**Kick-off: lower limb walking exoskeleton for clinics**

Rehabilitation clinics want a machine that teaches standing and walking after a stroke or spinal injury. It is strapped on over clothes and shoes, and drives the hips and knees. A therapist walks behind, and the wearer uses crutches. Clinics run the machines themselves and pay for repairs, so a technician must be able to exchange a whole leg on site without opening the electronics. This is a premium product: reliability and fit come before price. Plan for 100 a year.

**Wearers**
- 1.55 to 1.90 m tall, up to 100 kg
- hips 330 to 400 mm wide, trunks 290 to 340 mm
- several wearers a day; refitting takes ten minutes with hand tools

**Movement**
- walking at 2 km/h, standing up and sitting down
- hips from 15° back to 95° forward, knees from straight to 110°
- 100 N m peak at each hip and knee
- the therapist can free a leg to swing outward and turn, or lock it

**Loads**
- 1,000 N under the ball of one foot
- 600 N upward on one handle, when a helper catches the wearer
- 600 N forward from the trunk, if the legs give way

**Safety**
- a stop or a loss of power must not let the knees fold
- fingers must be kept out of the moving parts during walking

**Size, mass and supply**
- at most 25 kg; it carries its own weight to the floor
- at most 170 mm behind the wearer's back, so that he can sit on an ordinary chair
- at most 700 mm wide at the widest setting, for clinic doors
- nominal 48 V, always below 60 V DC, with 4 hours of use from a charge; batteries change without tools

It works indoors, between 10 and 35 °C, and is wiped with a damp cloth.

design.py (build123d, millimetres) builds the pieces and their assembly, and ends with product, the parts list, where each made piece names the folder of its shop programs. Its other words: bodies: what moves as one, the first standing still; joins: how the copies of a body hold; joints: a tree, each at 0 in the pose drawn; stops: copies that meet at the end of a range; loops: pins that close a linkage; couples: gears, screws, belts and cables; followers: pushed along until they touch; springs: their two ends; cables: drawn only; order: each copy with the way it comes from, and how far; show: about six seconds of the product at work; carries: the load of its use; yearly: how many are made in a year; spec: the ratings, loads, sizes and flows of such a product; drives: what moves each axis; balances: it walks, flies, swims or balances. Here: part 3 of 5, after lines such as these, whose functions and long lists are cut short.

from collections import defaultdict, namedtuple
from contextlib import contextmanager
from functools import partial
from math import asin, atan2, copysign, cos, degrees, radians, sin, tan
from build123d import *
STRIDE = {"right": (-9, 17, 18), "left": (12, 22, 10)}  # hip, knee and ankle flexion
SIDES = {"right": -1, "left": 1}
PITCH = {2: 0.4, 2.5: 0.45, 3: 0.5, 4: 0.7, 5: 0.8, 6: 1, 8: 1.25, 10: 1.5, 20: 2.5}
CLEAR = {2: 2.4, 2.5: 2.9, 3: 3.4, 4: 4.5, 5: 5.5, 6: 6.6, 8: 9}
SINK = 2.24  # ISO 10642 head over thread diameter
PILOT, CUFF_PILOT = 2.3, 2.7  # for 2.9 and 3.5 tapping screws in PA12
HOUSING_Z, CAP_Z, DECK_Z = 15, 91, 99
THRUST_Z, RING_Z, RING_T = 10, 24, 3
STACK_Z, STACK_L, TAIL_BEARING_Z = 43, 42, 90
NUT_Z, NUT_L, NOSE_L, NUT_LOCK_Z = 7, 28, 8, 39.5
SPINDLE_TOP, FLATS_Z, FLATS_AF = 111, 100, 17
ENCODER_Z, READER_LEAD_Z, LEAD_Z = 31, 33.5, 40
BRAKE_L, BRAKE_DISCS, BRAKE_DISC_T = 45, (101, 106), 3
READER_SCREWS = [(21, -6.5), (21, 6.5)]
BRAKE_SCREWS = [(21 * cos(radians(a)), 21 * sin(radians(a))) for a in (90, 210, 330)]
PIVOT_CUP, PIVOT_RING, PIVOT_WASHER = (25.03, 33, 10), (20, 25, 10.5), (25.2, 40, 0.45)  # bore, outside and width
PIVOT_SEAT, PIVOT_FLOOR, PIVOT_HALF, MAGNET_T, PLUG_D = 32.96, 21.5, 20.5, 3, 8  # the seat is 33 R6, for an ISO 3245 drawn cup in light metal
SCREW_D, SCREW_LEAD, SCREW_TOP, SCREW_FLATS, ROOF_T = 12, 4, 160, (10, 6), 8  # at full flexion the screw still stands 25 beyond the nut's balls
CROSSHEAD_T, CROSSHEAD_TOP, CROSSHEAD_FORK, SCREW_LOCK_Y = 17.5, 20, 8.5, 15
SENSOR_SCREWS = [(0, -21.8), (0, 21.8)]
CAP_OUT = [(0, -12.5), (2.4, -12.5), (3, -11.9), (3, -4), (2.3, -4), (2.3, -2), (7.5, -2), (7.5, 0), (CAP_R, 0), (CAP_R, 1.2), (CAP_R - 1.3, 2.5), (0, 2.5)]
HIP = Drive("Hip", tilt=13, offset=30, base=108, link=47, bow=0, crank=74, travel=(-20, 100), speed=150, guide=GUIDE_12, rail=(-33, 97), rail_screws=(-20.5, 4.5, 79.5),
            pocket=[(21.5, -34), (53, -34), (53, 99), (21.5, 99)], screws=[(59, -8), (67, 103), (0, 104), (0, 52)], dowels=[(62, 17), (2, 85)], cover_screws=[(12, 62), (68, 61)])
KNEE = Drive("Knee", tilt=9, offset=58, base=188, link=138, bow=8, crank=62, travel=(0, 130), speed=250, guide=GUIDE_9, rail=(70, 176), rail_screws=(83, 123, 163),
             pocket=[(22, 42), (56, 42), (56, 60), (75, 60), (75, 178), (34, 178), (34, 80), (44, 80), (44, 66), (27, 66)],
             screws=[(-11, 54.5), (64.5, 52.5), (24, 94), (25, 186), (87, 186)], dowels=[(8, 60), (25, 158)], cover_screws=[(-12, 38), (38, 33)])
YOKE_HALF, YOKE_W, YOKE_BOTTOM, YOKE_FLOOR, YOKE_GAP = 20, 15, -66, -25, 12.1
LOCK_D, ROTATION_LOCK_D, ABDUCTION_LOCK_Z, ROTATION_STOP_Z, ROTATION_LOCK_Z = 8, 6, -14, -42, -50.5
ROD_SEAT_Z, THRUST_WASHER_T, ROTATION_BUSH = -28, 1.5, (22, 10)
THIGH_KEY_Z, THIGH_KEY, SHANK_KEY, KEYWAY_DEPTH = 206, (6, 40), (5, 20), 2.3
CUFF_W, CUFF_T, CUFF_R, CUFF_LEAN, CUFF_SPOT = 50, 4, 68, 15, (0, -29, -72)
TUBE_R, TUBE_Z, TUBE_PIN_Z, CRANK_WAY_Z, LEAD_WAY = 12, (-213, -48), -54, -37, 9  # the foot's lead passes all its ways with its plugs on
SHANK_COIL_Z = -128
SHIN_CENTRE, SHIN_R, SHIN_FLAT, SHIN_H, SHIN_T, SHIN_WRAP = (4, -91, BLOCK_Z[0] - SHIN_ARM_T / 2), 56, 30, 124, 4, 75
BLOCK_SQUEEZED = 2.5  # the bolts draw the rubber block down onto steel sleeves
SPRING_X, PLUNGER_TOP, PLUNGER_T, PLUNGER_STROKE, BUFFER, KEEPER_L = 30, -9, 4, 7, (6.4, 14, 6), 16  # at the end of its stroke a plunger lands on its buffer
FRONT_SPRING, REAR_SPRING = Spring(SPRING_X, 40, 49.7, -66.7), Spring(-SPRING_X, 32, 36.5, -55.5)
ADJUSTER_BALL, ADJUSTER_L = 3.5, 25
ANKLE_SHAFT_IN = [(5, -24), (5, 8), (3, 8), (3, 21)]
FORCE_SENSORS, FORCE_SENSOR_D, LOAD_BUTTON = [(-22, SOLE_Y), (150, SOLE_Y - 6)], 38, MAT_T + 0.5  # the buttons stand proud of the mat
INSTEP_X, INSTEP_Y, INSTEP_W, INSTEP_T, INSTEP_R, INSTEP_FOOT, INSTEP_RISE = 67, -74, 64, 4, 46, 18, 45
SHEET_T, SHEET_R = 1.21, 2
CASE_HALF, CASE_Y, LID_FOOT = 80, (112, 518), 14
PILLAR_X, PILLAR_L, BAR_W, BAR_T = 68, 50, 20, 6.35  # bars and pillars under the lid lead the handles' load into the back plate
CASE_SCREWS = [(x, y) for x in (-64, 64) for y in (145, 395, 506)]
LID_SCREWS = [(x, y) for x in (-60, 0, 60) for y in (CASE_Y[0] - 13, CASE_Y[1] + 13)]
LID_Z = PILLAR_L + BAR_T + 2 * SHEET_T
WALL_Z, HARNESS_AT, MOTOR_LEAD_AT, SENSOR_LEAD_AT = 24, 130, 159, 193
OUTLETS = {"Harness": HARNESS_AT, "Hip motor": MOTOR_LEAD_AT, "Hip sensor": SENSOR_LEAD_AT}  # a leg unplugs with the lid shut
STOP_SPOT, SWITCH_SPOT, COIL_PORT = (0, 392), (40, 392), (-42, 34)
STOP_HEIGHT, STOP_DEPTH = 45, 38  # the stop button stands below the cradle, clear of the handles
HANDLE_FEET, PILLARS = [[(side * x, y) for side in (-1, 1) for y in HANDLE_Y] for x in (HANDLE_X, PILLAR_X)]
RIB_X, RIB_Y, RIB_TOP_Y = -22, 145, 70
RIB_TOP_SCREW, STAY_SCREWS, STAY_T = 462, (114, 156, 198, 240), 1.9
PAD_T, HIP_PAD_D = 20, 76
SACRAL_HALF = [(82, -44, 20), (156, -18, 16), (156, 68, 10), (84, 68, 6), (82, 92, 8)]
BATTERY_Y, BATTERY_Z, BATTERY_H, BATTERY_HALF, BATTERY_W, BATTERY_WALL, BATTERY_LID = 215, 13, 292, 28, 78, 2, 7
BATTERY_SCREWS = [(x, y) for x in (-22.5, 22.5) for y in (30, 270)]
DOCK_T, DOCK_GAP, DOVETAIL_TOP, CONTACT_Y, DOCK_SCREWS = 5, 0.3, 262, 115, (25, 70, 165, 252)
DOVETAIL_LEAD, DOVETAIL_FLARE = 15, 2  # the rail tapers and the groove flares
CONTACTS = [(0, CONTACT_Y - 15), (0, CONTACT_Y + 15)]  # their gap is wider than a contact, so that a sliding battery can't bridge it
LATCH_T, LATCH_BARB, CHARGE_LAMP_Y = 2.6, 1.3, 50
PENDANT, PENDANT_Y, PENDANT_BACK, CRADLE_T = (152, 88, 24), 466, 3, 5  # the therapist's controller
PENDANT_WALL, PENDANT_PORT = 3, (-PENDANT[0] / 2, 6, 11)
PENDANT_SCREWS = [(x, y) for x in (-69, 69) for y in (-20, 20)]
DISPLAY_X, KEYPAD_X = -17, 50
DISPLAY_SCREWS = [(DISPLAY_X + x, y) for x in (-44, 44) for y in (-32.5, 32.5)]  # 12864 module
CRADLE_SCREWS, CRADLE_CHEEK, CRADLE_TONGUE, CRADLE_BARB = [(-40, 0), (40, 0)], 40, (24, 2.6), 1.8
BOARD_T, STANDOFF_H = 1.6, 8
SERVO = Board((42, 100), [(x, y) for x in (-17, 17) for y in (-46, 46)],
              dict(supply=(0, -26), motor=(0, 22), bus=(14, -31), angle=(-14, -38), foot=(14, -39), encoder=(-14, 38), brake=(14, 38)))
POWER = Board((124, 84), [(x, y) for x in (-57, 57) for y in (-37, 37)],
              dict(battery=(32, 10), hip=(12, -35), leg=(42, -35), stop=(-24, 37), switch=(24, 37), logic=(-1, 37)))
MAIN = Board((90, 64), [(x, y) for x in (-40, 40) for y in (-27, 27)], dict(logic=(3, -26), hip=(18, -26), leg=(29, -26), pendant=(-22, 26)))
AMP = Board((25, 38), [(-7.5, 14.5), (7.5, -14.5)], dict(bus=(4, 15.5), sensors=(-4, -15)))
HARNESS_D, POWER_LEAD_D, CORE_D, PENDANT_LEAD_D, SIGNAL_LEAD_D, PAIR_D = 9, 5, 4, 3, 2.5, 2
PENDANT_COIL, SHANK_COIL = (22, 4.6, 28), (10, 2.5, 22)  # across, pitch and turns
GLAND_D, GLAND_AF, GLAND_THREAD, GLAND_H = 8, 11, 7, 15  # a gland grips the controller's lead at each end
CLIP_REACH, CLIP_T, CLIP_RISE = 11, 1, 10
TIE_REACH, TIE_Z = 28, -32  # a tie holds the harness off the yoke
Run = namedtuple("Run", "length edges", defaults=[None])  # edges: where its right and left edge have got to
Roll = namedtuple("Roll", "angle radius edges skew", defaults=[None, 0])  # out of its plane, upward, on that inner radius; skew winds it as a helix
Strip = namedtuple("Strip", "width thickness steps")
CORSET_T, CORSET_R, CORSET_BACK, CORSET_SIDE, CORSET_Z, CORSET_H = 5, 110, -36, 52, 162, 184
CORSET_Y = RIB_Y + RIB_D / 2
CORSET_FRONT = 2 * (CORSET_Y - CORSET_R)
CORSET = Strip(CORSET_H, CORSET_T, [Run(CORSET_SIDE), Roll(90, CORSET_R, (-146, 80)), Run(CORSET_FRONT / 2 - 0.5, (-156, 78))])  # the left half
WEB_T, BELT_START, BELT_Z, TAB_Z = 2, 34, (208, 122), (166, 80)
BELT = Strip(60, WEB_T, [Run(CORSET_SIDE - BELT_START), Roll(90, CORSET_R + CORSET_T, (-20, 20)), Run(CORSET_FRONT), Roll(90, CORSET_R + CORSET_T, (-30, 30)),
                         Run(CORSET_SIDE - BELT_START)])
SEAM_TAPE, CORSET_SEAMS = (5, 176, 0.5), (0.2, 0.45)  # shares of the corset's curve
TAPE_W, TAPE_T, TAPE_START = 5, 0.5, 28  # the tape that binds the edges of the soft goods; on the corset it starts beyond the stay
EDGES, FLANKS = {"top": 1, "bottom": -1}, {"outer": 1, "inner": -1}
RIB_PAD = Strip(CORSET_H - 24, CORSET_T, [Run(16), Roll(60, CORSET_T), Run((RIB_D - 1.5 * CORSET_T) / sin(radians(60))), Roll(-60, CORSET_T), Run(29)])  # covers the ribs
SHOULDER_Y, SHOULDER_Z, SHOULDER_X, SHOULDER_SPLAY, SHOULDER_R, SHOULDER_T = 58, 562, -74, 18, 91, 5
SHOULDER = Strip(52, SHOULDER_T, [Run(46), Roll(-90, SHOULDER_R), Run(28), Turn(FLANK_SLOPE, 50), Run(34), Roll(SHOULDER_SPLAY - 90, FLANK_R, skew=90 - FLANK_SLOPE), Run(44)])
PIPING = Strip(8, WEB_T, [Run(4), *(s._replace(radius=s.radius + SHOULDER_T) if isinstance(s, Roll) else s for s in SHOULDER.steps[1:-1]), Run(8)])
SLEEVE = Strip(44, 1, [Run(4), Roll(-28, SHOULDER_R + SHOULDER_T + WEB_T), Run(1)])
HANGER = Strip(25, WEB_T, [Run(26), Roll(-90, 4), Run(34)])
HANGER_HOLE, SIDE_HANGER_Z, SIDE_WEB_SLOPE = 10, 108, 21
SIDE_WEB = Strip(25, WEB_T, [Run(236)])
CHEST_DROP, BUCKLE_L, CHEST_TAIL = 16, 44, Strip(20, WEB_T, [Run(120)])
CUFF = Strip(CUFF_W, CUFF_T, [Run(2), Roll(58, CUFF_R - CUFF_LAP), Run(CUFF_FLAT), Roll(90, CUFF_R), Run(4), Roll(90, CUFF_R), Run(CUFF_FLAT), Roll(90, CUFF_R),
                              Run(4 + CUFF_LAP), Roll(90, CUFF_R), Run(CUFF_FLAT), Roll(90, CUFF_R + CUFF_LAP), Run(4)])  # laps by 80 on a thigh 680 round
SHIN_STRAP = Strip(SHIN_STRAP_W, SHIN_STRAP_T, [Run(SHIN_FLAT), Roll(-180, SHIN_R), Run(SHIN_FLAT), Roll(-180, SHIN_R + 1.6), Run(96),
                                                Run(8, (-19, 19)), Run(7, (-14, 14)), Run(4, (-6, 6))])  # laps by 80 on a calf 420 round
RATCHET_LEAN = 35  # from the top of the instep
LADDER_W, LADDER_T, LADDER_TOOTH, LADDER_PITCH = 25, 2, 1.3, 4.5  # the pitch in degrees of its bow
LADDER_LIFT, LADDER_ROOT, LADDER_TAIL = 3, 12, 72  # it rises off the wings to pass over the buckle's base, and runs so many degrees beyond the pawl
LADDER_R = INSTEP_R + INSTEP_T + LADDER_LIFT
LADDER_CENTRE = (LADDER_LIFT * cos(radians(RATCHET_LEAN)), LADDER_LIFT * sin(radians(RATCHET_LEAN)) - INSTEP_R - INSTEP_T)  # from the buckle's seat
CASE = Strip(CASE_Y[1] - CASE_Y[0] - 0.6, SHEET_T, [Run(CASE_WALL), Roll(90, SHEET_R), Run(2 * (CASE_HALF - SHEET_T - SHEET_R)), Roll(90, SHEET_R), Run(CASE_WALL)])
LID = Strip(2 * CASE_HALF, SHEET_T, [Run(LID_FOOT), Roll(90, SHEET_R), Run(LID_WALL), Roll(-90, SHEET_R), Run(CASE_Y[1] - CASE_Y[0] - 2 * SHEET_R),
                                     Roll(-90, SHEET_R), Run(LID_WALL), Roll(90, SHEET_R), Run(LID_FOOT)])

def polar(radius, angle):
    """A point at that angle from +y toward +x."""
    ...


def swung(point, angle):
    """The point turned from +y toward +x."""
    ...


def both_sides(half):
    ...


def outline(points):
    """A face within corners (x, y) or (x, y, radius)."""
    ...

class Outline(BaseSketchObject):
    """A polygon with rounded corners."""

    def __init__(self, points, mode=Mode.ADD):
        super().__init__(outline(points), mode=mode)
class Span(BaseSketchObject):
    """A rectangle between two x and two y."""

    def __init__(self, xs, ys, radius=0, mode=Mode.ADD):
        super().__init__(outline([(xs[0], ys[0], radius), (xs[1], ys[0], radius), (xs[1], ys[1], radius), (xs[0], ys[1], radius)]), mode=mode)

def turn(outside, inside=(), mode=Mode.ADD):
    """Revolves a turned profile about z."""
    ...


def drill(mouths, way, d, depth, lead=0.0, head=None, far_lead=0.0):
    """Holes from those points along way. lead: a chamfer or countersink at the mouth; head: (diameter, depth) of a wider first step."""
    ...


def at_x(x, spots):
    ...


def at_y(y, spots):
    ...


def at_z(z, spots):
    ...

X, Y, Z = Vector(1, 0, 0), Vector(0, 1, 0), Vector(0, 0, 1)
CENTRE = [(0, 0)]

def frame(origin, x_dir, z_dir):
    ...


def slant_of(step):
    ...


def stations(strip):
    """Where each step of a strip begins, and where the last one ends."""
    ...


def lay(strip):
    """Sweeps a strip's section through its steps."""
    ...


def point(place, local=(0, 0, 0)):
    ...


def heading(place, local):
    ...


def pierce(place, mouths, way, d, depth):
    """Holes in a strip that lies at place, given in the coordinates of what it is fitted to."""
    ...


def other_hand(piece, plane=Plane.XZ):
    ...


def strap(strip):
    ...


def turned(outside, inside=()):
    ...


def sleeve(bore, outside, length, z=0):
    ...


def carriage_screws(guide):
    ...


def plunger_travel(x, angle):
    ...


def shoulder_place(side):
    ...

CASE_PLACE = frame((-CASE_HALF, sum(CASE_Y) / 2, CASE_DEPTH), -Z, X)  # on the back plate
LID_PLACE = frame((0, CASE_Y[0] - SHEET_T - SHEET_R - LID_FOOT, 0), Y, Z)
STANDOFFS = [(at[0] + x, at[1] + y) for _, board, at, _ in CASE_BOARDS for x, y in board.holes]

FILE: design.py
def make_case():
    with BuildPart() as part:
        lay(CASE)
        pierce(CASE_PLACE, at_z(0, CASE_SCREWS), Z, CLEAR[4], SHEET_T)
        pierce(CASE_PLACE, at_z(0, PILLARS), Z, CLEAR[5], SHEET_T)
        pierce(CASE_PLACE, at_z(0, STANDOFFS), Z, 4.2, SHEET_T)
        for side in (-1, 1):
            for y, d in [*[(y, 16.2) for y in OUTLETS.values()], *[(BATTERY_Y + y, 10) for _, y in CONTACTS], *[(BATTERY_Y + y, 4.2) for y in DOCK_SCREWS]]:
                pierce(CASE_PLACE, [(side * CASE_HALF, y, BATTERY_Z if y > BATTERY_Y else WALL_Z)], X * -side, d, SHEET_T)
    return part.part


def make_case_lid():
    with BuildPart() as part:
        lay(LID)
        pierce(LID_PLACE, at_z(0, LID_SCREWS), Z, CLEAR[4], SHEET_T)
        pierce(LID_PLACE, at_z(LID_Z, HANDLE_FEET + PILLARS), -Z, CLEAR[5], SHEET_T)
        pierce(LID_PLACE, at_z(LID_Z, [STOP_SPOT]), -Z, 22.3, SHEET_T)
        pierce(LID_PLACE, at_z(LID_Z, [SWITCH_SPOT]), -Z, 16.2, SHEET_T)
        pierce(LID_PLACE, [(x, PENDANT_Y + y, LID_Z) for x, y in CRADLE_SCREWS], -Z, 4.2, SHEET_T)
        pierce(LID_PLACE, [(COIL_PORT[0], CASE_Y[1], COIL_PORT[1])], Y, GLAND_D + 0.2, SHEET_T)
        pierce(LID_PLACE, [(10 * i, y + 10 * j, LID_Z) for i in range(-3, 4) for j in range(3) for y in (140, 300)], -Z, 5, SHEET_T)  # vents
    return part.part


def battery_body(inset):
    """A battery's outside, or its room: y up, z outboard, the outer edges bevelled and the lower corner swept round."""
    with BuildPart(mode=Mode.PRIVATE) as body:
        with BuildSketch(Plane.YZ):
            Outline([(inset, -20), (BATTERY_H - inset, -20), (BATTERY_H - inset, BATTERY_W - inset, 12 - inset), (inset, BATTERY_W - inset, 44 - inset)])
        extrude(amount=BATTERY_HALF - inset, both=True)
        chamfer([e for face in body.faces().filter_by(Axis.X) for e in face.edges() if e.center().Z > -19], 8 - 0.6 * inset)
    return body.part


def make_battery_shell():
    outside, room = battery_body(0), battery_body(BATTERY_WALL)
    with BuildPart() as part:
        add(outside)
        add(room, mode=Mode.SUBTRACT)
        split(bisect_by=Plane.XY.offset(BATTERY_LID))
        with BuildSketch(Plane.XY.offset(BATTERY_LID)):
            with Locations(*BATTERY_SCREWS):
                RectangleRounded(8.4, 8, 1)
        extrude(amount=14)
        drill(at_z(BATTERY_LID, BATTERY_SCREWS), Z, PILOT, 9)
        drill([(0, CHARGE_LAMP_Y, BATTERY_W)], -Z, 6.2, BATTERY_WALL)
    return part.part


def dovetail(play, stations, mode):
    """A dovetail along y through stations (y, how much wider it is there)."""
    sections = [both_sides([(8 + play + wider, -DOCK_GAP), (11 + play + wider, 3.5 + play)]) for _, wider in stations]
    loft([Plane.XZ.offset(-y) * outline(section) for (y, _), section in zip(stations, sections)], ruled=True, mode=mode)


def make_battery_lid():
    outside = battery_body(0)
    with BuildPart() as part:
        add(outside)
        split(bisect_by=Plane.XY)
        split(bisect_by=Plane.XY.offset(BATTERY_LID), keep=Keep.BOTTOM)
        dovetail(0.3, [(0, DOVETAIL_FLARE), (DOVETAIL_LEAD, 0), (DOVETAIL_TOP, 0)], Mode.SUBTRACT)
        with Locations(*at_z(0, CONTACTS)):
            Box(12.1, 12.1, 2 * BATTERY_LID, mode=Mode.SUBTRACT)
        with BuildSketch(Plane.XY.offset(BATTERY_WALL)):  # cored out beside the dovetail
            for side in (-1, 1):
                Span((side * 14, side * 25), (40, 260), 3)
        extrude(amount=BATTERY_LID, mode=Mode.SUBTRACT)
        drill(at_z(0, BATTERY_SCREWS), Z, 3.2, BATTERY_LID, head=(6.2, 4))
    return part.part


def make_battery_dock():
    back = -DOCK_GAP - DOCK_T
    with BuildPart() as part:
        with BuildSketch(Plane.XY.offset(back)):
            Span((-12.5, 12.5), (5, DOVETAIL_TOP + 3), 3)
        extrude(amount=DOCK_T)
        dovetail(0, [(10, 0), (DOVETAIL_TOP - DOVETAIL_LEAD, 0), (DOVETAIL_TOP, -DOVETAIL_FLARE)], Mode.ADD)
        with BuildSketch(Plane.YZ):  # the latch springs over the battery's top
            Outline([(DOVETAIL_TOP, -DOCK_GAP - LATCH_T), (BATTERY_H + 12, -DOCK_GAP - LATCH_T), (BATTERY_H + 12, -DOCK_GAP), (BATTERY_H + 8, -DOCK_GAP),
                     (BATTERY_H + 2, LATCH_BARB), (BATTERY_H + 0.5, LATCH_BARB), (BATTERY_H + 0.5, -DOCK_GAP), (DOVETAIL_TOP, -DOCK_GAP)])
        extrude(amount=9, both=True)
        with Locations(*at_z(0, CONTACTS)):
            Box(12.1, 12.1, 20, mode=Mode.SUBTRACT)
        drill([(0, y, 3.5) for y in DOCK_SCREWS], -Z, CLEAR[3], 3.5 - back, head=(6.4, 4.8))
    return part.part


def make_controller_shell():
    width, height, depth = PENDANT
    with BuildPart() as part:
        with BuildSketch(Plane.XY.offset(PENDANT_BACK)):
            RectangleRounded(width, height, 12)
        extrude(amount=depth - PENDANT_BACK)
        fillet(part.edges().group_by(Axis.Z)[-1], 4)
        with BuildSketch(Plane.XY.offset(PENDANT_BACK)):
            RectangleRounded(width - 2 * PENDANT_WALL, height - 2 * PENDANT_WALL, 9)
            with Locations(*PENDANT_SCREWS):
                RectangleRounded(9, 8, 1, mode=Mode.SUBTRACT)
        extrude(amount=depth - PENDANT_BACK - 2.5, mode=Mode.SUBTRACT)
        with BuildSketch(Plane.XY.offset(depth - 2.5)):
            with Locations(*DISPLAY_SCREWS):
                Circle(3.2)
        extrude(amount=-7.8)
        with BuildSketch(Plane.XY.offset(depth)):
            with Locations((DISPLAY_X, 0)):
                RectangleRounded(74, 42, 2)
            with Locations((KEYPAD_X, 0)):
                RectangleRounded(6, 14, 1)
        extrude(amount=-2.5, mode=Mode.SUBTRACT)
        drill(at_z(PENDANT_BACK, PENDANT_SCREWS), Z, PILOT, 10)
        drill(at_z(depth - 10.3, DISPLAY_SCREWS), Z, PILOT, 8.6)
        drill([PENDANT_PORT], X, GLAND_D + 0.4, PENDANT_WALL)
    return part.part


def make_controller_back():
    with BuildPart() as part:
        with BuildSketch():
            RectangleRounded(*PENDANT[:2], 12)
        extrude(amount=PENDANT_BACK)
        chamfer(part.edges().group_by(Axis.Z)[0], 1)
        drill(at_z(0, PENDANT_SCREWS), Z, 3.2, PENDANT_BACK)
    return part.part


def make_controller_cradle():
    low, high, front = -PENDANT[1] / 2, PENDANT[1] / 2 + 0.2, CRADLE_T + PENDANT[2] + 0.2
    width, under = CRADLE_TONGUE[0], CRADLE_T - CRADLE_TONGUE[1]
    with BuildPart() as part:
        with BuildSketch(Plane.YZ):
            Outline([(low - CRADLE_T, 0), (16, 0), (16, CRADLE_T), (low, CRADLE_T), (low, front), (low + 18, front), (low + 21, front + CRADLE_T),
                     (low - CRADLE_T, front + CRADLE_T, 4)])
        extrude(amount=56, both=True)
        with BuildSketch(Plane.YZ):  # a tongue springs over the controller's top edge
            Outline([(16, under), (high + 8, under), (high + 8, CRADLE_T), (high + 2.5, CRADLE_T + CRADLE_BARB), (high + 0.8, CRADLE_T + CRADLE_BARB), (high - 1, CRADLE_T), (16, CRADLE_T)])
        extrude(amount=width / 2, both=True)
        drill(at_z(CRADLE_T, CRADLE_SCREWS), -Z, CLEAR[3], CRADLE_T, head=(6.4, 2))
        with BuildSketch():
            for side in (-1, 1):
                Span((side * 6, side * 44), (low + 6, -10), 5)
        extrude(amount=CRADLE_T, mode=Mode.SUBTRACT)
        with BuildSketch():  # cheeks
            Span((-PENDANT[0] / 2 - 3.3, PENDANT[0] / 2 + 3.3), (low - CRADLE_T, low + CRADLE_CHEEK), 2)
            Span((-PENDANT[0] / 2 - 0.3, PENDANT[0] / 2 + 0.3), (low, high), 11, mode=Mode.SUBTRACT)
        extrude(amount=front - 4)
    return part.part


def circuit_board(board):
    with BuildPart() as part:
        with BuildSketch():
            RectangleRounded(*board.size, 2)
            with Locations(*board.holes):
                Circle(1.6, mode=Mode.SUBTRACT)
        extrude(amount=BOARD_T)
    return part.part


def make_servo_board():
    return circuit_board(SERVO)


def make_power_board():
    return circuit_board(POWER)


def make_main_board():
    return circuit_board(MAIN)


def make_foot_amplifier():
    return circuit_board(AMP)


# ---------------------------------------------------------------- Soft goods
def corset_place(side):
    return frame((CORSET_BACK, side * (CORSET_Y + CORSET_T), CORSET_Z), X, Y * -side)


def make_corset_left():
    with BuildPart() as part:
        lay(CORSET)
        pierce(corset_place(1), [(RIB_X, CORSET_Y, z) for z in STAY_SCREWS], Y, CLEAR[4], CORSET_T)
    return part.part


def make_corset_right():
    return other_hand(make_corset_left())


def make_corset_stay():
    with BuildPart() as part:
        with BuildSketch():
            Span((-13, 13), (CORSET_Z - CORSET_H / 2, CORSET_Z + CORSET_H / 2), 8)
        extrude(amount=STAY_T)
        drill([(0, z, 0) for z in STAY_SCREWS], Z, CLEAR[4], STAY_T)
    return part.part


def make_corset_belt():
    return strap(BELT)


def make_seam_tape():
    return make_block(*SEAM_TAPE)


def make_rib_pad():
    return strap(RIB_PAD)


def make_strap_sleeve():
    return strap(SLEEVE)


def make_chest_strap_tail():
    return strap(CHEST_TAIL)


def make_pull_tab():
    with BuildPart() as part:
        with BuildSketch():
            RectangleRounded(CORSET_FRONT - 16, 36, 6)
        extrude(amount=WEB_T)
    return part.part


def pad(shape):
    with BuildPart() as part:
        with BuildSketch():
            Outline(shape)
        extrude(amount=PAD_T)
    return part.part


def make_back_pad():
    return pad(both_sides([(110, 96, 12), (110, 124, 12), (80, 160, 30), (80, 350, 30), (50, 400, 20), (50, 478, 6), (27, 478, 6), (27, 498, 6), (80, 498, 8), (80, 536, 12)]))


def make_sacral_pad():
    return pad(both_sides(SACRAL_HALF))


def make_hip_pad():
    return sleeve(0, HIP_PAD_D, PAD_T)


def make_shoulder_strap_left():
    return strap(SHOULDER)


def make_shoulder_strap_right():
    return other_hand(make_shoulder_strap_left())


def make_strap_piping_left():
    return strap(PIPING)


def make_strap_piping_right():
    return other_hand(make_strap_piping_left())


def binding(strip, steps, across=0):
    """Tape on the outside of those steps of a strip, so far to the left of its middle."""
    laid = []
    for before, step, after in zip([None, *steps], steps, [*steps[1:], None]):
        if step.edges:
            middle = step.edges[across > 0] - copysign(TAPE_W / 2, across) - across
            step = step._replace(edges=(middle - TAPE_W / 2, middle + TAPE_W / 2))
        if isinstance(step, Run):
            laid.append(step._replace(length=step.length + across * (slant_of(after) - slant_of(before))))
        else:
            laid.append(step._replace(radius=step.radius + (strip.thickness if isinstance(step, Roll) else -across)))
    return Strip(TAPE_W, TAPE_T, laid)


CUFF_BINDING, SHIN_BINDING = binding(CUFF, [Run(0.4), *CUFF.steps[7:]]), binding(SHIN_STRAP, [Run(1), Roll(-150, SHIN_R), *SHIN_STRAP.steps[2:5]])
CORSET_BINDINGS = {edge: binding(CORSET, [Run(CORSET_SIDE - TAPE_START), *CORSET.steps[1:]], sense * (CORSET_H - TAPE_W) / 2) for edge, sense in EDGES.items()}
STRAP_BINDINGS = {edge: binding(SHOULDER, SHOULDER.steps, sense * (SHOULDER.width - TAPE_W) / 2) for edge, sense in FLANKS.items()}


def make_cuff_binding():
    return strap(CUFF_BINDING)


def make_cuff_seam():
    return make_block(3, CUFF_W - 2 * TAPE_W, TAPE_T)


def make_shin_binding():
    return strap(SHIN_BINDING)


def make_corset_top_binding_left():
    return strap(CORSET_BINDINGS["top"])


def make_corset_top_binding_right():
    return other_hand(make_corset_top_binding_left())


def make_corset_bottom_binding_left():
    return strap(CORSET_BINDINGS["bottom"])


def make_corset_bottom_binding_right():
    return other_hand(make_corset_bottom_binding_left())


def make_strap_outer_binding_left():
    return strap(STRAP_BINDINGS["outer"])


def make_strap_outer_binding_right():
    return other_hand(make_strap_outer_binding_left())


def make_strap_inner_binding_left():
    return strap(STRAP_BINDINGS["inner"])


def make_strap_inner_binding_right():
    return other_hand(make_strap_inner_binding_left())


def make_hip_pad_welt():
    return sleeve(HIP_PAD_D, HIP_PAD_D + 5, WEB_T)


def make_sacral_binding():
    with BuildPart() as part:
        with BuildSketch():
            Outline(both_sides(SACRAL_HALF))
            offset(amount=-TAPE_W, mode=Mode.SUBTRACT)
        extrude(amount=TAPE_T)
    return part.part


def make_side_webbing():
    return strap(SIDE_WEB)


def make_strap_hanger():
    with BuildPart() as part:
        lay(HANGER)
        drill([X * HANGER_HOLE], Z, CLEAR[4], WEB_T)
    return part.part


def chest_place(side):
    """Where half of the chest strap starts, beside the piping of a shoulder strap."""
    return shoulder_place(side) * stations(SHOULDER)[2] * Pos(CHEST_DROP, -side * 5, SHOULDER_T) * Rot(0, 0, -side * 90)


CHEST_START = Strip(20, WEB_T, [Run(26), Roll(-SHOULDER_SPLAY, 20)])
CHEST = Strip(20, WEB_T, [*CHEST_START.steps, Run(point(chest_place(1) * stations(CHEST_START)[-1]).Y - BUCKLE_L / 2 + 10)])


def make_chest_strap():
    return strap(CHEST)


# ---------------------------------------------------------------- Bought parts
HEADS = {"ISO4762": {2: (3.8, 2, 1.5), 2.5: (4.5, 2.5, 2), 3: (5.5, 3, 2.5), 4: (7, 4, 3), 5: (8.5, 5, 4), 6: (10, 6, 5), 8: (13, 8, 6)},
         "ISO7380": {2.5: (4.7, 1.3, 1.5), 3: (5.7, 1.65, 2), 4: (7.6, 2.2, 2.5), 5: (9.5, 2.75, 3), 6: (10.5, 3.3, 4)}, "TAPPING": {2.9: (5.5, 2.4, 2), 3.5: (6.6, 2.9, 2.5)}}  # diameter, height, key
SCREW_NAMES = {"ISO4762": "Cap screw", "ISO7380": "Button screw", "ISO10642": "Countersunk screw", "ISO4026": "Set screw", "TAPPING": "Tapping screw"}


def make_screw(standard, d, length):
    r, tip = d / 2, d / 10
    if standard == "ISO4026":
        head, top, key = [(r, 0)], 0, d / 2
    elif standard == "ISO10642":
        head, top, key = [(r, r - SINK * r), (SINK * r, 0)], 0, 0.62 * d
    else:
        across, top, key = HEADS[standard][d]
        crown = [(across / 2, top)] if standard == "ISO4762" else [(across / 2, 0.25 * top), (0.4 * across, 0.7 * top), (0.25 * across, top)]
        head = [(r, 0), (across / 2, 0), *crown]
    with BuildPart() as part:
        turn([(0, -length), (r - tip, -length), (r, tip - length), *head, (0, top)])
        with BuildSketch(Plane.XY.offset(top)):
            RegularPolygon(key / 2, 6, major_radius=False)
        extrude(amount=-0.4 * d, mode=Mode.SUBTRACT)
    return part.part


def make_nut(d, across, height):
    with BuildPart() as part:
        with BuildSketch():
            RegularPolygon(across / 2, 6, major_radius=False)
            Circle(d / 2, mode=Mode.SUBTRACT)
        extrude(amount=height)
    return part.part


def make_insert_nut():
    with BuildPart() as part:
        add(make_nut(8, 13, 6.8))
        turn([(6.1, 6.8), (5.2, 9.2)], [(4, 6.8), (4, 9.2)])
    return part.part


def make_handle_pillar():
    with BuildPart() as part:
        with BuildSketch():
            RegularPolygon(4, 6, major_radius=False, rotation=30)
        extrude(amount=PILLAR_L)
        drill(at_z(0, CENTRE), Z, 5, 12)
        drill(at_z(PILLAR_L, CENTRE), -Z, 5, 12)
    return part.part


def make_dowel(d, length):
    return turned([(0, 0), (d / 2 - 0.3, 0), (d / 2, 0.8), (d / 2, length - 0.8), (d / 2 - 0.3, length), (0, length)])


def make_shank_key():
    width, length = SHANK_KEY
    with BuildPart() as part:
        with BuildSketch():
            SlotOverall(length, width)
        extrude(amount=width)
    return part.part


def make_stator():
    top = STACK_Z + STACK_L
    return turned([(23, STACK_Z - 4, 1.5), (23, STACK_Z), (25, STACK_Z), (25, top), (23, top), (23, top + 4, 1.5)],
                  [(18.5, STACK_Z - 4, 1.5), (18.5, STACK_Z), (17.5, STACK_Z), (17.5, top), (18.5, top), (18.5, top + 4, 1.5)])


def make_ball_screw():
    top, (across, length) = CROSSHEAD_TOP, SCREW_FLATS
    with BuildPart() as part:
        turn([(0, top - 11), (4.2, top - 11), (5, top - 10.2), (5, top), (SCREW_D / 2, top), (SCREW_D / 2, SCREW_TOP - 1), (5, SCREW_TOP), (0, SCREW_TOP)])
        with BuildSketch(Plane.XY.offset(top + 2)):
            for side in (-1, 1):
                Span((side * across / 2, side * SCREW_D), (-SCREW_D, SCREW_D))
        extrude(amount=length, mode=Mode.SUBTRACT)
    return part.part


def make_ball_nut():
    top = NUT_Z + NUT_L
    with BuildPart() as part:
        turn([(12, NUT_Z), (12, top), (10, top), (10, top + NOSE_L)], [(SCREW_D / 2 + 0.03, NUT_Z), (SCREW_D / 2 + 0.03, top + NOSE_L)])
        drill(at_z(NUT_Z, [(-9.3, 0), (9.3, 0)]), Z, 3, 4)  # for the pin spanner that draws it up to 30 N m
    return part.part


def make_ankle_adjuster():
    top = ADJUSTER_L - ADJUSTER_BALL
    with BuildPart() as part:
        turn([(0, 0), (4, 0), (5, 1), (5, top), (0, top)])
        Sphere(ADJUSTER_BALL)  # the ball swivels, and lies on the plunger with a flat that isn't drawn
        with BuildSketch(Plane.XY.offset(top)):
            RegularPolygon(2.5, 6, major_radius=False)
        extrude(amount=-4, mode=Mode.SUBTRACT)
    return part.part


def make_plunger_keeper():
    with BuildPart() as part:
        turn([(0, -9.5), (2, -9.5), (2.5, -9), (2.5, 0), (3, 0), (3, KEEPER_L), (5, KEEPER_L), (5, KEEPER_L + 4.5), (0, KEEPER_L + 4.5)])
        with BuildSketch(Plane.XY.offset(KEEPER_L + 4.5)):
            RegularPolygon(1.5, 6, major_radius=False)
        extrude(amount=-2.4, mode=Mode.SUBTRACT)
    return part.part


def make_lock_nut():
    with BuildPart() as part:
        turn([(17, RING_Z), (18.5, RING_Z + 1), (18.5, RING_Z + 5.5)], [(15, RING_Z), (15, RING_Z + 5.5)])
        with Locations((0, 0, RING_Z)), PolarLocations(18.5, 4):
            Box(3, 4, 12, mode=Mode.SUBTRACT)
    return part.part


def make_encoder_reader():
    with BuildPart() as part:
        with BuildSketch(Plane.XY.offset(RING_Z + RING_T)):
            Circle(24.7)
            Circle(19, mode=Mode.SUBTRACT)
            Span((0, 30), (-9.5, 9.5), mode=Mode.INTERSECT)
        extrude(amount=3)
        with BuildSketch(Plane.XY.offset(RING_Z + RING_T)):
            Span((19, 24), (-4, 4))
        extrude(amount=9.5)
        drill(at_z(RING_Z + RING_T, READER_SCREWS), Z, 2.2, 3)
    return part.part


def make_brake_body():
    rooms = [p for z in BRAKE_DISCS for p in ((13, z - 0.05), (18.2, z - 0.05), (18.2, z + BRAKE_DISC_T + 0.05), (13, z + BRAKE_DISC_T + 0.05))]
    with BuildPart() as part:
        turn([(25, DECK_Z), (25, DECK_Z + BRAKE_L)], [(13, DECK_Z), *rooms, (13, SPINDLE_TOP + 2), (8, SPINDLE_TOP + 2), (8, DECK_Z + BRAKE_L)])
        drill(at_z(DECK_Z, BRAKE_SCREWS), Z, 3.2, BRAKE_L)
    return part.part


def make_brake_disc():
    discs = [p for z in BRAKE_DISCS for p in ((12.5, z), (18, z), (18, z + BRAKE_DISC_T), (12.5, z + BRAKE_DISC_T))]
    with BuildPart() as part:
        turn([(0, FLATS_Z), (12.5, FLATS_Z), *discs, (12.5, SPINDLE_TOP), (0, SPINDLE_TOP)])
        with BuildSketch(Plane.XY.offset(FLATS_Z)):
            Circle(10.02)
            Rectangle(30, FLATS_AF + 0.04, mode=Mode.INTERSECT)
        extrude(amount=SPINDLE_TOP - FLATS_Z, mode=Mode.SUBTRACT)
    return part.part


def make_rail(drive):
    guide = drive.guide
    top = guide.back - guide.rail_height
    with BuildPart() as part:
        with BuildSketch():
            Span((top, guide.back), drive.rail)
        extrude(amount=guide.size / 2, both=True)
        with Locations(*[(top + 2, sum(drive.rail) / 2, side * guide.size / 2) for side in (-1, 1)]):
            Box(1.6, 200, 1.6, mode=Mode.SUBTRACT)
        drill([(guide.back, y, 0) for y in drive.rail_screws], -X, guide.screw, 5.5)
    return part.part


def make_carriage(guide):
    top, half = guide.back - guide.rail_height, guide.size / 2
    with BuildPart() as part:
        with BuildSketch(Plane.XZ):
            Span((guide.face, guide.back - 2.5), (-guide.width / 2, guide.width / 2))
            Span((top - 0.05, guide.back), (-half - 0.05, half + 0.05), mode=Mode.SUBTRACT)
            with Locations((top + 2, -half), (top + 2, half)):
                Rectangle(1.5, 1.5)
        extrude(amount=guide.length / 2, both=True)
        drill(at_x(guide.face, carriage_screws(guide)), X, 3, 3)
    return part.part


def make_angle_sensor():
    with BuildPart() as part:
        with BuildSketch():
            Circle(11)
            SlotOverall(49, 7, rotation=90)
        extrude(amount=BOARD_T)
        with Locations((0, 0, -0.5)):
            Box(5, 5, 1)
        drill(at_z(0, SENSOR_SCREWS), Z, 2.7, BOARD_T)
    return part.part


def make_lock_pin(d, grip):
    r, tip, top = d / 2, -grip - 4, 2 * d + 2
    return turned([(0, tip), (r - 0.8, tip), (r, tip + 1.5), (r, 0), (r + 2, 0), (r + 2, 2), (r + 0.5, 4), (r + 0.5, top - 5), (r + 3, top - 3), (r + 3, top, 1.5), (0, top)])


def make_cell_pack():
    with BuildPart() as part:
        with BuildSketch(Plane.XY.offset(BATTERY_LID + 1)):
            with Locations((0, 170)), GridLocations(18.5, 18.5, 2, 12):
                Circle(9.1)
        extrude(amount=65)
        with BuildSketch(Plane.XY.offset(BATTERY_LID)):  # protection board
            Span((-18, 18), (20, 285))
        extrude(amount=1)
    return part.part


def make_block(length, width, height, radius=1):
    with BuildPart() as part:
        with BuildSketch():
            RectangleRounded(length, width, radius)
        extrude(amount=height)
    return part.part


def make_display():
    with BuildPart() as part:
        with Locations((0, 0, -0.8)):
            Box(93, 70, 1.6)
        with Locations((0, 0, 2)):
            Box(83, 50, 11.2)
        drill([(x - DISPLAY_X, y, 0) for x, y in DISPLAY_SCREWS], -Z, 3, 1.6)
    return part.part


def make_keypad():
    with BuildPart() as part:
        with BuildSketch():
            RectangleRounded(40, 66, 8)
        extrude(amount=0.8)
        with BuildSketch():
            with Locations((0, 0), (13, 0), (-13, 0), (0, 13), (0, -13), (11, 25), (-11, -25)):
                Circle(5)
        extrude(amount=2)
    return part.part


def make_ratchet_buckle():
    saddle, back = INSTEP_R + INSTEP_T, LADDER_R + LADDER_T
    roof = back + LADDER_TOOTH + 0.3
    with BuildPart() as part:
        with BuildSketch(Plane.XZ):
            Outline([(-24, -7), (9, -7), (10, 10, 2), (15, 15, 1), (14, 18, 1), (-12, 13, 6), (-25, 5, 2)])
            with Locations((0, -saddle)):
                Circle(saddle, mode=Mode.SUBTRACT)
        extrude(amount=16, both=True)
        with BuildSketch(Plane.XZ):  # the strap's way, and the sprung pawl that stands in its teeth
            with Locations(LADDER_CENTRE):
                Circle(roof)
                Circle(LADDER_R - 0.05, mode=Mode.SUBTRACT)
                Outline([polar(back + 0.1, -0.05), polar(roof + 0.1, -0.05), polar(roof + 0.1, -LADDER_PITCH)], mode=Mode.SUBTRACT)
        extrude(amount=LADDER_W / 2 + 0.2, both=True, mode=Mode.SUBTRACT)
        drill(at_z(-1, CENTRE), Z, 4, 6.5)
    return part.part


def make_ladder_strap():
    start, back = -90 - RATCHET_LEAN, LADDER_R + LADDER_T
    with BuildPart() as part:
        with BuildSketch(Plane.XZ), Locations(LADDER_CENTRE):
            Circle(back)
            Circle(LADDER_R, mode=Mode.SUBTRACT)
            Outline([(0, 0), *(polar(120, angle) for angle in (start, -60, 0, LADDER_TAIL))], mode=Mode.INTERSECT)
            Outline([swung(p, start) for p in [(0, LADDER_R), (0, back), (-2 * LADDER_ROOT, back), (-2 * LADDER_ROOT, LADDER_R)]])
            for k in range(-15, 15):
                Outline([polar(back - 0.1, k * LADDER_PITCH), polar(back + LADDER_TOOTH, k * LADDER_PITCH), polar(back - 0.1, (k + 0.95) * LADDER_PITCH)])
        extrude(amount=LADDER_W / 2, both=True)
        root = Pos(*at_y(0, [LADDER_CENTRE])) * Rot(0, start, 0)
        drill([point(root, (-LADDER_ROOT, 0, LADDER_R))], heading(root, Z), CLEAR[4], LADDER_T)
    return part.part


def make_ladder_lock():
    length, width = 38, 32
    with BuildPart() as part:
        with BuildSketch():
            RectangleRounded(length, width, 5)
            with Locations((-length / 5, 0), (length / 5, 0)):
                RectangleRounded(length / 4, width - 7, 1, mode=Mode.SUBTRACT)
        extrude(amount=5)
    return part.part


def make_cable_tie():
    with BuildPart() as part:
        with BuildSketch(Plane.YZ):
            Circle(1.55)
        extrude(amount=-TIE_REACH - 5)
        Cylinder(HARNESS_D / 2 + 1.2, 3.6)
        Hole(HARNESS_D / 2 + 0.1)
    return part.part


def make_loop(length, width, bar):
    with BuildPart() as part:
        with BuildSketch():
            RectangleRounded(length, width, bar + 1)
            RectangleRounded(length - 2 * bar, width - 2 * bar, 1, mode=Mode.SUBTRACT)
        extrude(amount=bar)
    return part.part


def make_chest_buckle():
    with BuildPart() as part:
        with BuildSketch():
            RectangleRounded(BUCKLE_L, 26, 4)
            with Locations((0, -17), (0, 17)):
                Circle(7, mode=Mode.SUBTRACT)
            with Locations((-17, 0), (17, 0)):
                Rectangle(3, 20.5, mode=Mode.SUBTRACT)
        extrude(amount=8)
    return part.part

def make_d_ring():
    with BuildPart() as part:
        with BuildSketch():
            Outline([(0, -21, 3), (30, -21, 20), (30, 21, 20), (0, 21, 3)])
            Outline([(3.5, -17.5, 1), (26.5, -17.5, 16.5), (26.5, 17.5, 16.5), (3.5, 17.5, 1)], mode=Mode.SUBTRACT)
        extrude(amount=3)
    return part.part


def make_coiled_lead(outside, pitch, turns):
    """The coiled part of the foot's lead. Its upper end is hitched round the tube pin, which takes the coil's pull."""
    crest, root, hitch = outside / 2, (outside - pitch) / 2, TUBE_PIN_Z - SHANK_COIL_Z
    rings = [p for k in range(turns) for p in ((root, pitch * k), (crest, pitch * (k + 0.3)), (crest, pitch * (k + 0.7)))]
    with BuildPart() as part:
        turn([(0, 0), *rings, (root, pitch * turns), (1.2, pitch * turns), (1.2, hitch - 3), (0, hitch - 3)])
        with BuildSketch(Plane.XZ):
            with Locations((0, hitch)):
                Circle(2 + SIGNAL_LEAD_D)
                Circle(2, mode=Mode.SUBTRACT)
        extrude(amount=SIGNAL_LEAD_D / 2, both=True)
    return part.part


def make_cable_gland():
    with BuildPart() as part:
        turn([(GLAND_D / 2, -GLAND_THREAD), (GLAND_D / 2, 0), (5, 0), (5, GLAND_H, 3)], [(PENDANT_LEAD_D / 2, z) for z in (-GLAND_THREAD, GLAND_H)])
        with BuildSketch(Plane.XY, Plane.XY.offset(6)):  # the hexagons of body and cap nut
            RegularPolygon(GLAND_AF / 2, 6, major_radius=False)
            Circle(GLAND_D / 2, mode=Mode.SUBTRACT)
        extrude(amount=4, dir=Z)
    return part.part


def make_cable_clip():
    with BuildPart() as part:
        with BuildSketch(Plane.YZ):
            Span((-4.5, CLIP_REACH), (0, 2 * CLIP_T))
            with Locations((CLIP_REACH, HARNESS_D / 2 + CLIP_T)):
                Circle(HARNESS_D / 2 + CLIP_T)
                Circle(HARNESS_D / 2, mode=Mode.SUBTRACT)
        extrude(amount=4.5, both=True)
        drill(at_z(0, CENTRE), Z, CLEAR[3], 2 * CLIP_T)
    return part.part


# ---------------------------------------------------------------- Parts list
MAKERS, PIECES = {}, {}
BLACK, GRAPHITE, SHELL, CLOTH, WEBBING = "#1d1e21 anodised", "#34373c anodised", "#34363b plastic", "#232427 fabric", "#303236 fabric"


def made(material, finish, *names, **more):
    for name in names:
        folder = name.lower().replace(" ", "_")
        MAKERS[name] = globals()["make_" + folder]
        PIECES[name] = {"folder": folder, "material": material, "finish": finish, **more}


def bought(name, sold_as, maker, material=None, finish=None, grams=None, **more):
    MAKERS[name] = maker
    PIECES[name] = {key: value for key, value in dict(bought=sold_as, material=material, finish=finish, grams=grams, **more).items() if value is not None}


def thread(male, d, start, end, pitch=None):
    start, end = [(0, 0, p) if isinstance(p, (int, float)) else p for p in (start, end)]
    return {"male": male, "d": d, "pitch": pitch or PITCH[d], "from": start, "to": end}


def bearing(name, sold_as, bore, outside, width, grams=None):
    split = (bore + 0.32 * (outside - bore)) / 2
    for ring, seat, gap, share in (("inner ring", bore / 2, 0, 0.3), ("outer ring", outside / 2, 0.05, 0.7)):
        race = [(split + gap + rib, z) for rib, z in ((0, 0), (0, width / 2 - 1.5), (1.5, width / 2), (0, width / 2 + 1.5), (0, width))]
        bought(f"{name} {ring}", sold_as, partial(turned, race, [(seat, 0), (seat, width)]), *(("bearing steel", "steel", grams * share) if grams else ()))


made("aluminium 7075-T6", BLACK, "Hip frame", "Knee frame", "Hip plate left", "Hip plate right", "Knee plate left", "Knee plate right", "Hip crank", "Knee crank",
     "Yoke left", "Yoke right", "Thigh socket left", "Thigh socket right", "Shank tube", "Shank clamp", "Shin arm", "Shin plate", "Ankle housing", "Hip arm", "Footplate", "Back plate",
     "Foot slide", "Head slide left", "Head slide right")
made("aluminium 7075-T6", GRAPHITE, "Motor base")
made("aluminium 7075-T6", "#8a8d92 anodised", "Ankle rocker")
made("aluminium 6061-T6", GRAPHITE, "Motor housing", "Hip motor cap", "Knee motor cap")
# The ribs are bent soft and then hardened. When the legs give way, the side ones reach 236 MPa.
made("aluminium 7075-T6", BLACK, "Side rib left", "Side rib right", "Rear rib left", "Rear rib right")
made("aluminium 6061-T6", BLACK, "Pelvis beam", "Handle", "Handle bar")
made("aluminium 6061-T6", "#e6e8ea anodised", "Round cap", threads=[thread(True, 6, CAP_OUT[0][1], -4)])
made("aluminium 5052-H32", BLACK, "Case", "Case lid", "Ankle cover", "Corset stay", "Cuff plate")
# 42CrMo4 is bought quenched and tempered.
made("alloy steel 42CrMo4", "steel", "Crosshead", "Hip crosshead", "Hip link", "Knee link", "Clamp ring", "Abduction pin", "Thigh key", "Ankle plunger", "Front plunger")
made("alloy steel 42CrMo4", "steel", "Spindle", threads=[thread(True, 30, RING_Z - 1.5, 30.6, 1), thread(False, 20, NUT_Z + NUT_L, 45, 1)])
made("alloy steel 42CrMo4", "steel", "Ankle shaft", threads=[thread(False, 6, ANKLE_SHAFT_IN[3][1], ANKLE_SHAFT_IN[2][1])])
made("alloy steel 42CrMo4", "blackened steel", "Thigh rod", "Shank rod")
made("bearing steel 100Cr6", "ground steel", "Link pin")
made("stainless steel 303", "stainless steel", "Pivot shaft")  # not magnetic, so that the angle magnet keeps its field
made("PA12", SHELL, "Hip cover left", "Hip cover right", "Knee cover left", "Knee cover right", "Thigh cover left", "Thigh cover right", "Battery shell", "Battery lid")
made("PA12", "black plastic", "Knee guard", "Motor tongue", "Cuff bracket", "Heel cup", "Battery dock", "Controller shell", "Controller back", "Controller cradle")
made("PA6-GF30", "black plastic", "Shin shell")
made("TPU", "black plastic", "Stop pad", "Ankle buffer")
made("rubber NR", "black rubber", "Ankle block", "Insole", "Tread")
made("cork", "#2b2522 fabric", "Sensor mat")
made("foam", CLOTH, "Back pad", "Sacral pad", "Hip pad", "Shin pad", "Cuff pad")
made("fabric", CLOTH, "Corset left", "Corset right", "Shoulder strap left", "Shoulder strap right", "Instep pad", "Rib pad", "Strap sleeve")
made("fabric", WEBBING, "Corset belt", "Pull tab", "Side webbing", "Strap hanger", "Chest strap", "Chest strap tail", "Seam tape", "Thigh cuff", "Shin strap")
made("fabric", WEBBING, "Cuff binding", "Cuff seam", "Shin binding", "Sacral binding", "Hip pad welt",
     *(f"{piece} {edge} binding {name}" for piece, edges in (("Corset", EDGES), ("Strap", FLANKS)) for edge in edges for name in SIDES))
made("fabric", "#a3122f fabric", "Strap piping left", "Strap piping right")
made("FR4", "green", "Servo board", "Power board", "Main board", "Foot amplifier")

MOTOR = "frameless brushless motor 50 x 42, bore 26, 48 V, 1 N m at 9 A, 2.6 N m at 23 A peak"
BALL_SCREW = "ball screw 12 x 4, 140 long with M10 end and spanner flats, and round nut with M20 x 1 nose, 8.8 kN"
# The brake holds the knee with 232 N m at 90 degrees, 181 at 110 and 189 straight: twice what its motor gives.
BRAKE = "spring-applied holding brake 5 N m, two discs, 48 V 8 W, bore 20 with flats, 50 x 45"
bought("Stator", MOTOR, make_stator, "copper and laminated steel", "copper", 330)
bought("Rotor", MOTOR, partial(sleeve, 26, 33.8, STACK_L, STACK_Z), "steel with neodymium magnets", "nickel", 118)
bought("Ball screw", BALL_SCREW, make_ball_screw, "bearing steel", "bright steel", 118, threads=[thread(True, 10, CROSSHEAD_TOP - 11, CROSSHEAD_TOP)])
bought("Ball nut", BALL_SCREW, make_ball_nut, "bearing steel", "grey steel", 80, threads=[thread(True, 20, NUT_Z + NUT_L, NUT_Z + NUT_L + NOSE_L, 1)])
bought("Spindle lock nut", "slotted precision lock nut M30 x 1, 37 x 5.5", make_lock_nut, "steel", "blackened steel", 14, threads=[thread(False, 30, RING_Z, RING_Z + 5.5, 1)])
bought("Encoder ring", "magnetic encoder ring 37 x 28 x 5, 58 poles", partial(sleeve, 28, 37, 5, ENCODER_Z), "steel with ferrite rim", "grey steel", 15)
bought("Encoder reader", "absolute magnetic encoder reader 5 V, 12 bit, SSI", make_encoder_reader, "potted electronics", "blue plastic", 3)
bought("Brake body", BRAKE, make_brake_body, "mild steel S235", "zinc steel", 430)
bought("Brake disc", BRAKE, make_brake_disc, "steel hub with linings", "blackened steel", 30)
for each in (HIP, KNEE):
    kind, long = each.guide, each.rail[1] - each.rail[0]
    rail = f"profile rail and carriage miniature {kind.size}, long, {long:.0f} long, tapped from below, {kind.kn} kN dynamic, {kind.static_kn} kN static"
    bought(f"{each.name} rail", rail, partial(make_rail, each), "bearing steel", "bright steel", kind.grams_a_mm * long,
           threads=[thread(False, kind.screw, (kind.back, y, 0), (kind.back - 5.5, y, 0)) for y in each.rail_screws])
    bought(f"{each.name} carriage", rail, partial(make_carriage, kind), "bearing steel", "grey steel", kind.grams,
           threads=[thread(False, 3, (kind.face, y, z), (kind.face + 3, y, z)) for y, z in carriage_screws(kind)])
# The standard's four load classes fit the same bore, and set the ankle's stiffness.
for name, leg_name in (("Ankle spring", "left"), ("Ankle spring pressed", "right")):
    bought(name, "die spring ISO 10243, 40 x 51, extra heavy, 628 N/mm", partial(sleeve, 20.5, 39, FRONT_SPRING.fitted - plunger_travel(SPRING_X, STRIDE[leg_name][2])), "spring steel", "steel", 225)
bought("Ankle spring eased", "die spring ISO 10243, 32 x 38, medium, 185 N/mm", partial(sleeve, 16.5, 31, REAR_SPRING.fitted), "spring steel", "steel", 74)
bought("Ankle adjuster", "thrust screw M10 x 25 with flattened swivel ball and nylon patch, 9 kN", make_ankle_adjuster, "alloy steel 12.9", "bright steel", 11,
       threads=[thread(True, 10, 1, ADJUSTER_L - ADJUSTER_BALL)])
bought("Plunger keeper", "shoulder screw 6 x 16, M5, ISO 7379, 12.9", make_plunger_keeper, "alloy steel 12.9", "blackened steel", 7.3, threads=[thread(True, 5, -2.4, -9.5)])
bearing("Thrust bearing", "angular contact ball bearing 71806, 30 x 42 x 7", 30, 42, 7, 25)
bearing("Tail bearing", "BEARING 6804", 20, 32, 7)
bought("Pivot bearing inner ring", "hardened and ground inner ring 20 x 25 x 10.5, for a needle roller bearing", partial(sleeve, *PIVOT_RING), "bearing steel", "steel", 14.5)
bought("Pivot bearing outer ring", "drawn cup needle roller bearing 25 x 33 x 10, greased, 8 kN dynamic, 9.9 kN static", partial(sleeve, *PIVOT_CUP), "bearing steel", "steel", 19)
bought("Pivot washer", "thrust washer 25.2 x 40 x 0.45, PTFE on bronze mesh", partial(sleeve, *PIVOT_WASHER), "bronze and PTFE", "bronze", 1.4)
# Wrapped bushes come 0.04 over size; pressed into H7 bores, they close to run on f7 shafts.
bought("Link bush", "wrapped composite bush 8 x 10 x 8", partial(sleeve, 8.02, 10.04, 8), "steel, bronze and PTFE", "bronze", 1.6)
bought("Abduction bush", "wrapped composite bush 10 x 12 x 20", partial(sleeve, 10.03, 12.04, 20), "steel, bronze and PTFE", "bronze", 5)
bought("Rotation bush", "wrapped composite bush 20 x 22 x 10", partial(sleeve, 20.02, 22.04, 10), "steel, bronze and PTFE", "bronze", 5)
bought("Thrust washer", "composite thrust washer 10 x 20 x 1.5, PTFE lined", partial(sleeve, 10, 19.8, THRUST_WASHER_T), "steel, bronze and PTFE", "bronze", 2.5)
bought("Ankle bush", "wrapped collar bearing 16 x 18 x 12, collar 24, PTFE lined", partial(turned, [(12, -1), (12, 0), (9.02, 0), (9.02, 11)], [(8.01, -1), (8.01, 11)]), "steel, bronze and PTFE", "bronze", 6)
bought("Board spacer", "nylon spacer 3.2 x 6 x 3", partial(sleeve, 3.2, 6, 3), "PA6", "white plastic", 0.1)
bought("Angle magnet", "neodymium disc magnet 6 x 3, magnetised across its diameter", partial(sleeve, 0, 6, 3), "neodymium", "nickel", 0.64)
bought("Angle sensor", "absolute magnetic angle sensor module 14 bit, 5 V, SSI", make_angle_sensor, "glass-epoxy board", "green", 3)
bought("Sensor plug", "hole plug 8, nickel plated", partial(turned, [(0, -1.5), (PLUG_D / 2 - 0.1, -1.5), (PLUG_D / 2 - 0.1, 0), (5, 0), (3, 1.2), (0, 1.5)]), "brass", "nickel", 1)
for name, d, length, grams in (("Shin dowel", 8, 30, 11.8), ("Case dowel", 5, 30, 4.6), ("Stop pin", 6, 30, 6.7)):
    bought(name, f"hardened dowel pin {d} m6 x {length}, steel, ISO 8734", partial(make_dowel, d, length), "hardened steel, 60 HRC", "ground steel", grams)
bought("Shank key", "parallel key DIN6885 A 5x5x20", make_shank_key, "steel C45", "steel", 3.7)
bought("Tube pin", "ISO2338 4x30", partial(make_dowel, 4, 30))
bought("Abduction nut", "ISO7040 M8", make_insert_nut, finish="blackened steel")
bought("Hanger washer", "large or penny washer ISO7093 M4, 12 x 1, zinc steel", partial(sleeve, 4.3, 12, 1), "steel", "zinc steel", 0.8)
bought("Block sleeve", "spacer ring 6.4 x 10 x 2.5", partial(sleeve, 6.4, 10, BLOCK_SQUEEZED), "steel", "steel", 0.9)
bought("Clip spacer", "aluminium round spacer M3 x 10, plain, outside 6", partial(sleeve, 3.2, 6, CLIP_RISE), "aluminium", BLACK, 0.5)
bought("Handle pillar", "hexagon standoff M5 x 50, female-female, 8 across flats, steel", make_handle_pillar, "steel", "zinc steel", 18,
       threads=[thread(False, 5, 0, 12), thread(False, 5, PILLAR_L, PILLAR_L - 12)])
bought("Width washer", "ISO7089 M8", partial(sleeve, 8.4, 16, 1.6))
for name, d, kn, grams in (("Lock pin", LOCK_D, 60, 29), ("Rotation pin", ROTATION_LOCK_D, 34, 16)):
    bought(name, f"detent pin {d} x 40 with knob, hardened stainless, {kn} kN double shear", partial(make_lock_pin, d, 2 * YOKE_HALF), "hardened stainless steel 17-4 PH", "stainless steel", grams)
bought("Force sensor", "flat force sensor 38 x 3 with load button, 1500 N, bridge output",
       partial(turned, [(0, 0), (FORCE_SENSOR_D / 2, 0), (FORCE_SENSOR_D / 2, 3), (12, 3), (12, LOAD_BUTTON), (0, LOAD_BUTTON)]), "stainless steel 304", "stainless steel", 20)
bought("Binding post", "binding post M4 x 4, head 14", partial(turned, [(3, -4), (3, 0), (7, 0), (6, 1.2)], [(2, -4), (2, 1.2)]), "steel", "blackened steel", 1.6,
       threads=[thread(False, 4, -4, 1.2)])
bought("Standoff", "STANDOFF M3x8", partial(sleeve, 3, 4.2, STANDOFF_H))
bought("Clinch nut", "CLINCH M3", partial(turned, [(2.1, -0.9), (2.1, 0), (3.15, 0), (3.15, 1.5)], [(1.5, -0.9), (1.5, 1.5)]))
bought("Cell pack", "lithium-ion battery pack 6S4P, 24 V 12 Ah 30 A, with protection board and thermistor", make_cell_pack, "lithium-ion cells", "blue plastic", 1200)
bought("Battery contact", "battery blade contact 40 A", partial(make_block, 12, 12, BATTERY_LID - 3.8), "brass", "brass", 3)
bought("Dock contact", "sprung battery contact 40 A, 2 mm travel, in its insulator", partial(make_block, 12, 12, DOCK_T + DOCK_GAP + 1.8), "PBT and brass", "brass", 4)
bought("Charge lamp", "panel lamp for a 6 hole, red LED, 24 V", partial(turned, [(0, -8), (3, -8), (3, 0), (4.5, 0), (3, 1.5), (0, 2)]), "PC", "#f0d8d8 plastic", 1)
bought("Stop button", "mushroom stop switch for a 22 hole, 40 head, latching, 2 NC, 60 V 1 A",
       partial(turned, [(0, -STOP_DEPTH), (10.4, -STOP_DEPTH), (10.4, -10), (11, -10), (11, 0), (15, 0), (15, 18), (10, 18), (10, 29), (20, 29), (20, STOP_HEIGHT, 8), (0, STOP_HEIGHT)]),
       "PA6", "red plastic", 45, threads=[thread(True, 22, -10, 0, 1)])
bought("Stop button nut", "panel nut M22 x 1", partial(make_nut, 22, 26, 3), "brass", "nickel", 5, threads=[thread(False, 22, 0, 3, 1)])
bought("Power switch", "latching push switch 16 mm, 60 V 3 A", partial(turned, [(0, -26), (7.5, -26), (7.5, -10), (8, -10), (8, 0), (9.5, 0), (9, 2), (6, 2), (6, 3.5), (0, 3.5)]),
       "stainless steel 304", "stainless steel", 16, threads=[thread(True, 16, -10, 0, 1)])
for name, poles in zip(OUTLETS, ("2 poles 25 A and 5 signal pins", "3 poles 25 A", "8 signal pins")):
    bought(f"{name} socket", f"keyed circular panel socket 16 mm, {poles}",
           partial(turned, [(0, -12), (7, -12), (7, -8), (8, -8), (8, 0), (10, 0), (10, 2), (8, 2), (8, 9), (0, 9)]), "nickel-plated brass", "nickel", 16,
           threads=[thread(True, 16, -8, 0, 1), thread(True, 16, 2, 9, 1)])
    bought(f"{name} plug", f"keyed circular cable plug 16 mm with screw lock, {poles}",
           partial(turned, [(10, 2), (10, 13), (8.5, 14), (8.5, 26), (6, 34), (0, 34)], [(8, 2), (8, 9.5), (0, 9.5)]), "nickel-plated brass", "blackened steel", 24,
           threads=[thread(False, 16, 2, 9.5, 1)])
bought("Panel nut", "panel nut M16 x 1", partial(make_nut, 16, 19, 3), "brass", "nickel", 3, threads=[thread(False, 16, 0, 3, 1)])
bought("Cable gland", "cable gland M8 x 1.25 with strain relief, for cables of 2.5 to 3.5", make_cable_gland, "nickel-plated brass", "nickel", 8, threads=[thread(True, GLAND_D, -GLAND_THREAD, 0)])
bought("Gland nut", "panel nut M8 x 1.25", partial(make_nut, GLAND_D, GLAND_AF, 2.5), "brass", "nickel", 1.2, threads=[thread(False, GLAND_D, 0, 2.5)])
bought("Display", "serial graphic LCD module 128 x 64, 93 x 70, 5 V, with keypad input", make_display, "glass and glass-epoxy", "#7fa6c4 plastic", 75)
bought("Keypad", "self-adhesive membrane keypad, 7 keys", make_keypad, "PET", "grey plastic", 4)
bought("Shank lead", "coiled cable 4 x 0.08, coil 10 x 55, draws out to 170", partial(make_coiled_lead, *SHANK_COIL), "polyurethane rubber", "black rubber", 4)
for name, long, grams in (("Lead bush", 5, 0.3), ("Rocker grommet", 8, 0.4)):
    bought(name, f"slit rubber cable bush for a {LEAD_WAY} hole, {long} long",
           partial(turned, [(LEAD_WAY / 2, -long), (LEAD_WAY / 2, 0), (5.5, 0), (5.5, 0.5)], [(2.6, -long), (2.6, 0.5)]), "rubber", "black rubber", grams)
bought("Cable tie", "cable tie with push mount for a 3 hole and stand-off, nylon", make_cable_tie, "PA6", "#55585e plastic", 0.5)
bought("Harness clip", "nylon P-clip for a 9 cable, M3", make_cable_clip, "PA6", "black plastic", 0.6)
bought("Ladder lock", "ladder-lock buckle 25 mm, acetal", make_ladder_lock, "acetal (POM)", "black plastic", 5)
RATCHET = "ratchet binding 25 mm: buckle with M4 brass insert, and its toothed ladder strap 210 long"
bought("Ratchet buckle", RATCHET, make_ratchet_buckle, "acetal (POM)", "black plastic", 17, threads=[thread(False, 4, 0, 4.5)])
bought("Instep strap", RATCHET, make_ladder_strap, "PA6", "black plastic", 14)
bought("Chest buckle", "side-release chest buckle 20 mm, acetal", make_chest_buckle, "acetal (POM)", "black plastic", 7)
bought("Belt loop", "rectangular webbing ring 60 mm, acetal", partial(make_loop, 16, 66, 3), "acetal (POM)", "#9a9da2 plastic", 2)
bought("Chest slider", "chest strap slider 20 mm, acetal", partial(make_loop, 16, 27, 3), "acetal (POM)", "#55585e plastic", 1)
bought("D ring", "D-ring 35 mm, acetal", make_d_ring, "acetal (POM)", "#55585e plastic", 2)


# ---------------------------------------------------------------- Assembly: each copy's place, body and joins, in the order of work
PLACES, BODIES = defaultdict(list), defaultdict(list, torso=[])
JOINS, JOINTS, STOPS, LOOPS, COUPLES, FOLLOWERS, DRIVES, SPRINGS, CABLES = [], [], [], [], [], [], [], [], []
ORDER = []
BENCHES = [ORDER]


def copy_of(piece, place, body):
    PLACES[piece].append(place)
    name = f"{piece}-{len(PLACES[piece])}"
    BODIES[body].append(name)
    return name


def step(names, way, travel, path=None):
    moves = {"path": path} if path else {"from": way, "travel": travel}
    BENCHES[-1].append({"put": names, **(moves if BENCHES[-1] else {})})


def put(piece, place, body, way=Z, travel=60, path=None, **joins):
    """Fits one copy, which comes from way in its own coordinates; joins are such as glue=other copy."""
    name = copy_of(piece, place, body)
    step([name], heading(place, way), travel, path and [heading(place, move) for move in path])
    JOINS.extend([name, other, kind] for kind, other in joins.items())
    return name
